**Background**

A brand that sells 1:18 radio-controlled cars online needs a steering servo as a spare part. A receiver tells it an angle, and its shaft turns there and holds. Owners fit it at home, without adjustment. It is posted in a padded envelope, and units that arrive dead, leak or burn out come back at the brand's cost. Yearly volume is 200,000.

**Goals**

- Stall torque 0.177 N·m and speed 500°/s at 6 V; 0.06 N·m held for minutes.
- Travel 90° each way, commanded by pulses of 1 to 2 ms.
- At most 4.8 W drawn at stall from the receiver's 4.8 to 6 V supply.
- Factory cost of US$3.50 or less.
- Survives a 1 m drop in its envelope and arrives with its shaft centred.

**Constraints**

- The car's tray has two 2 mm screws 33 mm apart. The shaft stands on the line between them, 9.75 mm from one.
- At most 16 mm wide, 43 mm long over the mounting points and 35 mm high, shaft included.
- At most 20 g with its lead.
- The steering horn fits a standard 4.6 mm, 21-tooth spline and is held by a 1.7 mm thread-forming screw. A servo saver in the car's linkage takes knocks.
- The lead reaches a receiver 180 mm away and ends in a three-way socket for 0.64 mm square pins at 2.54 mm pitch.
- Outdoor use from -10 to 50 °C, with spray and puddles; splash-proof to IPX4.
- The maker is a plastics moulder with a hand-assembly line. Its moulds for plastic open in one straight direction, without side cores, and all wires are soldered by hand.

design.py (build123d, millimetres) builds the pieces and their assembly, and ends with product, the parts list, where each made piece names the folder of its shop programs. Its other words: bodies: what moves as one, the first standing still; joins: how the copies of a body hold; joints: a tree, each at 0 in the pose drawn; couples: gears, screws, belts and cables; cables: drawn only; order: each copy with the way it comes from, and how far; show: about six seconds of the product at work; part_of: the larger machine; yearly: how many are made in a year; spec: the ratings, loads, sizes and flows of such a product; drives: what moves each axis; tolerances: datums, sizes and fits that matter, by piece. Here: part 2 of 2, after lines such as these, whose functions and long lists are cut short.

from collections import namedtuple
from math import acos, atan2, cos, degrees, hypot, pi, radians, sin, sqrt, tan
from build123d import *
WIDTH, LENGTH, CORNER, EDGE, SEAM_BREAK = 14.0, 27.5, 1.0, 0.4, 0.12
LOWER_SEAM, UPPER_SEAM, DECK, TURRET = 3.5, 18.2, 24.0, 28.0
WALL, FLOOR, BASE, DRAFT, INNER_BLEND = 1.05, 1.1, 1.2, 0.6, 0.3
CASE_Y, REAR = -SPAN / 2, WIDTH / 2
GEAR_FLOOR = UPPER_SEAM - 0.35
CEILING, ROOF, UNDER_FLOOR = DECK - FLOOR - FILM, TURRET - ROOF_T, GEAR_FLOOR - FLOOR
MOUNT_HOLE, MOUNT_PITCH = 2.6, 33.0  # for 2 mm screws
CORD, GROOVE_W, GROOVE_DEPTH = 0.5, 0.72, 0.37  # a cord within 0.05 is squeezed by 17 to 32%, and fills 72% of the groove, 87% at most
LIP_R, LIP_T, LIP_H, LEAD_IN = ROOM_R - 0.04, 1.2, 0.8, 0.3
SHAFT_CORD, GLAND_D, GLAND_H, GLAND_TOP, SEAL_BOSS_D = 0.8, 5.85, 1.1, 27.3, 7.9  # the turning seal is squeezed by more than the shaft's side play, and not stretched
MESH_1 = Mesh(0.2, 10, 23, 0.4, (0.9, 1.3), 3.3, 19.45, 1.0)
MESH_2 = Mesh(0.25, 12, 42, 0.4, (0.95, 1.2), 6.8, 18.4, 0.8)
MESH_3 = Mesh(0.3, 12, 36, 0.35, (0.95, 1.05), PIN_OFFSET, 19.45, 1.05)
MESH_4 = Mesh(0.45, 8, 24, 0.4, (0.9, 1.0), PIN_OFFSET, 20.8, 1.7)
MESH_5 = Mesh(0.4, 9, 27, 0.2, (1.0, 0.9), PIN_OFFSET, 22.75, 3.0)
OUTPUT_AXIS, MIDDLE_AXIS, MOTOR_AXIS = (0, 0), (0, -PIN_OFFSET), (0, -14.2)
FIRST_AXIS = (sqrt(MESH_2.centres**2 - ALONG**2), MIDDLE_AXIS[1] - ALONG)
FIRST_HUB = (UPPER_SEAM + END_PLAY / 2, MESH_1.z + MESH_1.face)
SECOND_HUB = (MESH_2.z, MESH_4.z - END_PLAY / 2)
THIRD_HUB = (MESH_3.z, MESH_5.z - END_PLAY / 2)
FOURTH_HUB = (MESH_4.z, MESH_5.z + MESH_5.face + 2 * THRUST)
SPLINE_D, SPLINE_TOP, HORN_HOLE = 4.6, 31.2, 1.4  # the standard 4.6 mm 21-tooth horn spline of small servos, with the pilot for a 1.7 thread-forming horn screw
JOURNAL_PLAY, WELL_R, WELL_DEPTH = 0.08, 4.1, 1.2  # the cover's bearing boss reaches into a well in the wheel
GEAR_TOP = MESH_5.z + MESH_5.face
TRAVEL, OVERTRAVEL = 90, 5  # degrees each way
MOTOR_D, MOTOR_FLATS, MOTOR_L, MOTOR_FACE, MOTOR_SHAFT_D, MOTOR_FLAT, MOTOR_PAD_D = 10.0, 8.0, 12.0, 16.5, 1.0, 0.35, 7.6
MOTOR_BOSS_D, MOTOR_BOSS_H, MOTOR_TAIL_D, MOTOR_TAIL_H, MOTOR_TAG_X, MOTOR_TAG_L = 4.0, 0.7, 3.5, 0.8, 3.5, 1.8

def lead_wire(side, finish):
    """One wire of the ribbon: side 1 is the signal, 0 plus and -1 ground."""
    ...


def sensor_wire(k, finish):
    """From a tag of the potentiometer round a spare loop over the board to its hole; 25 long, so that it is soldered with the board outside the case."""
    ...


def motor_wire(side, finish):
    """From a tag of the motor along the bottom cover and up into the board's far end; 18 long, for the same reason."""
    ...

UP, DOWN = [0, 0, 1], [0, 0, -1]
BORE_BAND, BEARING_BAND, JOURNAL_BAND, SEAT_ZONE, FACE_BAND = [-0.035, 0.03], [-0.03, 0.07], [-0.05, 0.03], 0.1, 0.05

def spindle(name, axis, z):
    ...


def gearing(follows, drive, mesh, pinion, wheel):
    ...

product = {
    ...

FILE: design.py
    # The pins are also trapped between blind sockets, and the pinion between its shaft's flat and a post. Crests grip motor, potentiometer and its shaft's flat.
    "joins": [
        ["Middle pin-1", "Middle case-1", "press"],
        ["First pin-1", "Middle case-1", "press"],
        ["Motor-1", "Middle case-1", "press"],
        ["Potentiometer-1", "Middle case-1", "press"],
        ["Motor pinion-1", "Motor rotor-1", "press"],
        ["Output gear-1", "Potentiometer shaft-1", "press"],
        ["Deck label-1", "Top cover-1", "glue"],
        ["Side sticker-1", "Middle case-1", "glue"],
    ],
    "joints": [
        {**spindle("output", OUTPUT_AXIS, ROOF), "range": [-TRAVEL, TRAVEL]},
        spindle("fourth gear", MIDDLE_AXIS, MESH_4.z),
        spindle("third gear", OUTPUT_AXIS, MESH_3.z),
        spindle("second gear", MIDDLE_AXIS, MESH_2.z),
        spindle("first gear", FIRST_AXIS, MESH_1.z),
        spindle("rotor", MOTOR_AXIS, MOTOR_FACE),
    ],
    "couples": [
        gearing("fourth gear", "output", MESH_5, "Fourth gear-1", "Output gear-1"),
        gearing("third gear", "fourth gear", MESH_4, "Third gear-1", "Fourth gear-1"),
        gearing("second gear", "third gear", MESH_3, "Second gear-1", "Third gear-1"),
        gearing("first gear", "second gear", MESH_2, "First gear-1", "Second gear-1"),
        gearing("rotor", "first gear", MESH_1, "Motor pinion-1", "First gear-1"),
    ],
    # 217:1 at 74%, less 0.1 ohm in the bridge and 7 N mm for seal and potentiometer, turns the motor's 1.2 mN m and 19000 rpm into 0.18 N m and 505 degrees a second.
    # A third of stall is lasting (0.6 W in the motor); the controller falls back to it after 1.5 s of stall. It commands no more than the range, and the stops lie OVERTRAVEL beyond.
    "drives": [{"joint": "output", "by": ["Motor-1", "Motor rotor-1"], "rated": 0.06, "peak": 0.177, "speed": 500, "brake": False}],
    # Supply: one rail, 4.8 to 6 V and 0.8 A at stall, from the receiver through the plug and the red and black wires (26 AWG) to J1.
    # The regulator U2 makes 3.3 V, 6 mA, for the controller U1 and the potentiometer.
    # Command: pulses of 1 to 2 ms on the white wire to J1 and U1.
    # Motor: the MOSFET bridge Q1 to Q4 through the pads M1 and two 30 AWG wires. Potentiometer: 3.3 V, U1's position input and ground through the pads RV1 and three 32 AWG wires.
    # In a stall U1 limits the bridge to 88% of full drive at -10 C, rising evenly to 100% at 20 C, so that a cold motor draws no more than 4.8 W.
    # There is no brake or stop button: without pulses U1 opens the bridge, and the servo goes slack.
    "cables": [
        lead_wire(1, "white plastic"), lead_wire(0, "red plastic"), lead_wire(-1, "black plastic"),
        sensor_wire(1, "red plastic"), sensor_wire(0, "yellow plastic"), sensor_wire(-1, "black plastic"),
        motor_wire(1, "red plastic"), motor_wire(-1, "black plastic"),
    ],
    # Motor and potentiometer go in with their five wires on, which then stand 15 out of the case. These are soldered to the board beside it, and fold in behind the board.
    # The gears and the journal are greased as they go on. Plug and grommet come on the lead; the last step only tucks the plug under the wound lead
    "order": [
        {"put": ["Middle case-1"]},
        {"put": ["Middle pin-1", "First pin-1"], "from": UP, "travel": 10},
        {"group": "motor", "steps": [{"put": ["Motor-1", "Motor rotor-1"]}, {"put": ["Motor pinion-1"], "from": UP, "travel": 5}]},
        {"put": ["@motor"], "from": DOWN, "travel": 20},
        {"put": ["Potentiometer-1", "Potentiometer shaft-1"], "from": DOWN, "travel": 24},
        {"put": ["Potentiometer screw-1"], "from": DOWN, "travel": 15},
        {"put": ["Control board-1"], "from": DOWN, "travel": 6},
        {"put": ["Grommet-1"], "from": DOWN, "travel": 6},
        {"put": ["Second gear-1"], "from": UP, "travel": 12},
        {"put": ["First gear-1"], "from": UP, "travel": 12},
        {"put": ["Third gear-1"], "from": UP, "travel": 12},
        {"put": ["Fourth gear-1"], "from": UP, "travel": 12},
        {"put": ["Output gear-1"], "from": UP, "travel": 8},
        {"put": ["Shaft O-ring-1", "Seam O-ring-1"], "from": UP, "travel": 15},
        {"put": ["Top cover-1"], "from": UP, "travel": 15},
        {"group": "bottom", "steps": [{"put": ["Bottom cover-1"]}, {"put": ["Seam O-ring-2"], "from": UP, "travel": 5}]},
        {"put": ["@bottom"], "from": DOWN, "travel": 6},
        {"put": [f"Case screw-{k}" for k in (1, 2, 3, 4)], "from": DOWN, "travel": 23},
        {"put": ["Deck label-1"], "from": UP, "travel": 10},
        {"put": ["Side sticker-1"], "from": [1, 0, 0], "travel": 5},
        {"put": ["Plug housing-1", "Plug contact-1", "Plug contact-2", "Plug contact-3"], "from": [-1, 0, 0], "travel": 10},
    ],
    "show": [
        {"move": {"output": 45}, "seconds": 0.8},
        {"move": {"output": -45}, "seconds": 1.0},
        {"move": {"output": TRAVEL}, "seconds": 1.4},
        {"move": {"output": -TRAVEL}, "seconds": 1.8},
        {"move": {"output": 0}, "seconds": 1.0},
    ],
    # Closer than a moulder's usual band, with the steel corrected after first shots: the seats that set the gears' centres, the running fits, and the faces that squeeze the seals.
    "tolerances": {
        "Middle case": {"datums": [[WIDTH / 2 - 0.1, CASE_Y, UPPER_SEAM], [*MIDDLE_AXIS, GEAR_FLOOR], [*OUTPUT_AXIS, GEAR_FLOOR]], "features": [
            {"at": [*OUTPUT_AXIS, GEAR_FLOOR], "size": BORE_BAND, "position": SEAT_ZONE}, {"at": [*FIRST_AXIS, GEAR_FLOOR - 0.3], "position": SEAT_ZONE},
            {"at": [*MOTOR_AXIS, MOTOR_FACE + MOTOR_BOSS_H / 2], "position": SEAT_ZONE}, {"at": [LIP_R + GROOVE_W / 2, CASE_Y, UPPER_SEAM - GROOVE_DEPTH], "place": FACE_BAND}]},
        "Top cover": {"datums": [[WIDTH / 2 - WALL / 2, CASE_Y, UPPER_SEAM], [*MIDDLE_AXIS, ROOF], [*OUTPUT_AXIS, TURRET]], "features": [
            {"at": [*OUTPUT_AXIS, TURRET], "size": BEARING_BAND, "position": SEAT_ZONE}, {"at": [*OUTPUT_AXIS, GEAR_TOP], "size": BEARING_BAND, "position": SEAT_ZONE},
            {"at": [*FIRST_AXIS, MESH_4.z + 0.5], "position": SEAT_ZONE}]},
        "Bottom cover": {"datums": [[WIDTH / 2 - 0.05, CASE_Y, LOWER_SEAM]], "features": [{"at": [LIP_R + GROOVE_W / 2, CASE_Y, LOWER_SEAM - GROOVE_DEPTH], "place": FACE_BAND}]},
        "Output gear": {"features": [{"at": [(GLAND_D - JOURNAL_PLAY) / 2, 0, GEAR_TOP], "size": JOURNAL_BAND}, {"at": [SPLINE_D / 2, 0, GLAND_TOP], "size": JOURNAL_BAND}]},
        **{f"{name} gear": {"features": [{"at": [0, 0, sum(hub) / 2], "size": BORE_BAND}]}
           for name, hub in (("First", FIRST_HUB), ("Second", SECOND_HUB), ("Third", THIRD_HUB), ("Fourth", FOURTH_HUB))},
    },
    "spec": {"grams": 16.6, "volts": 6, "watts": 4.8, "use": "vehicle, outdoor, wet", "celsius": [-10, 50],
             "mates": [["Top cover-1", f"holes {MOUNT_PITCH:g}"]], "loads": [{"joint": "output", "newton_metres": 0.177}]},
}
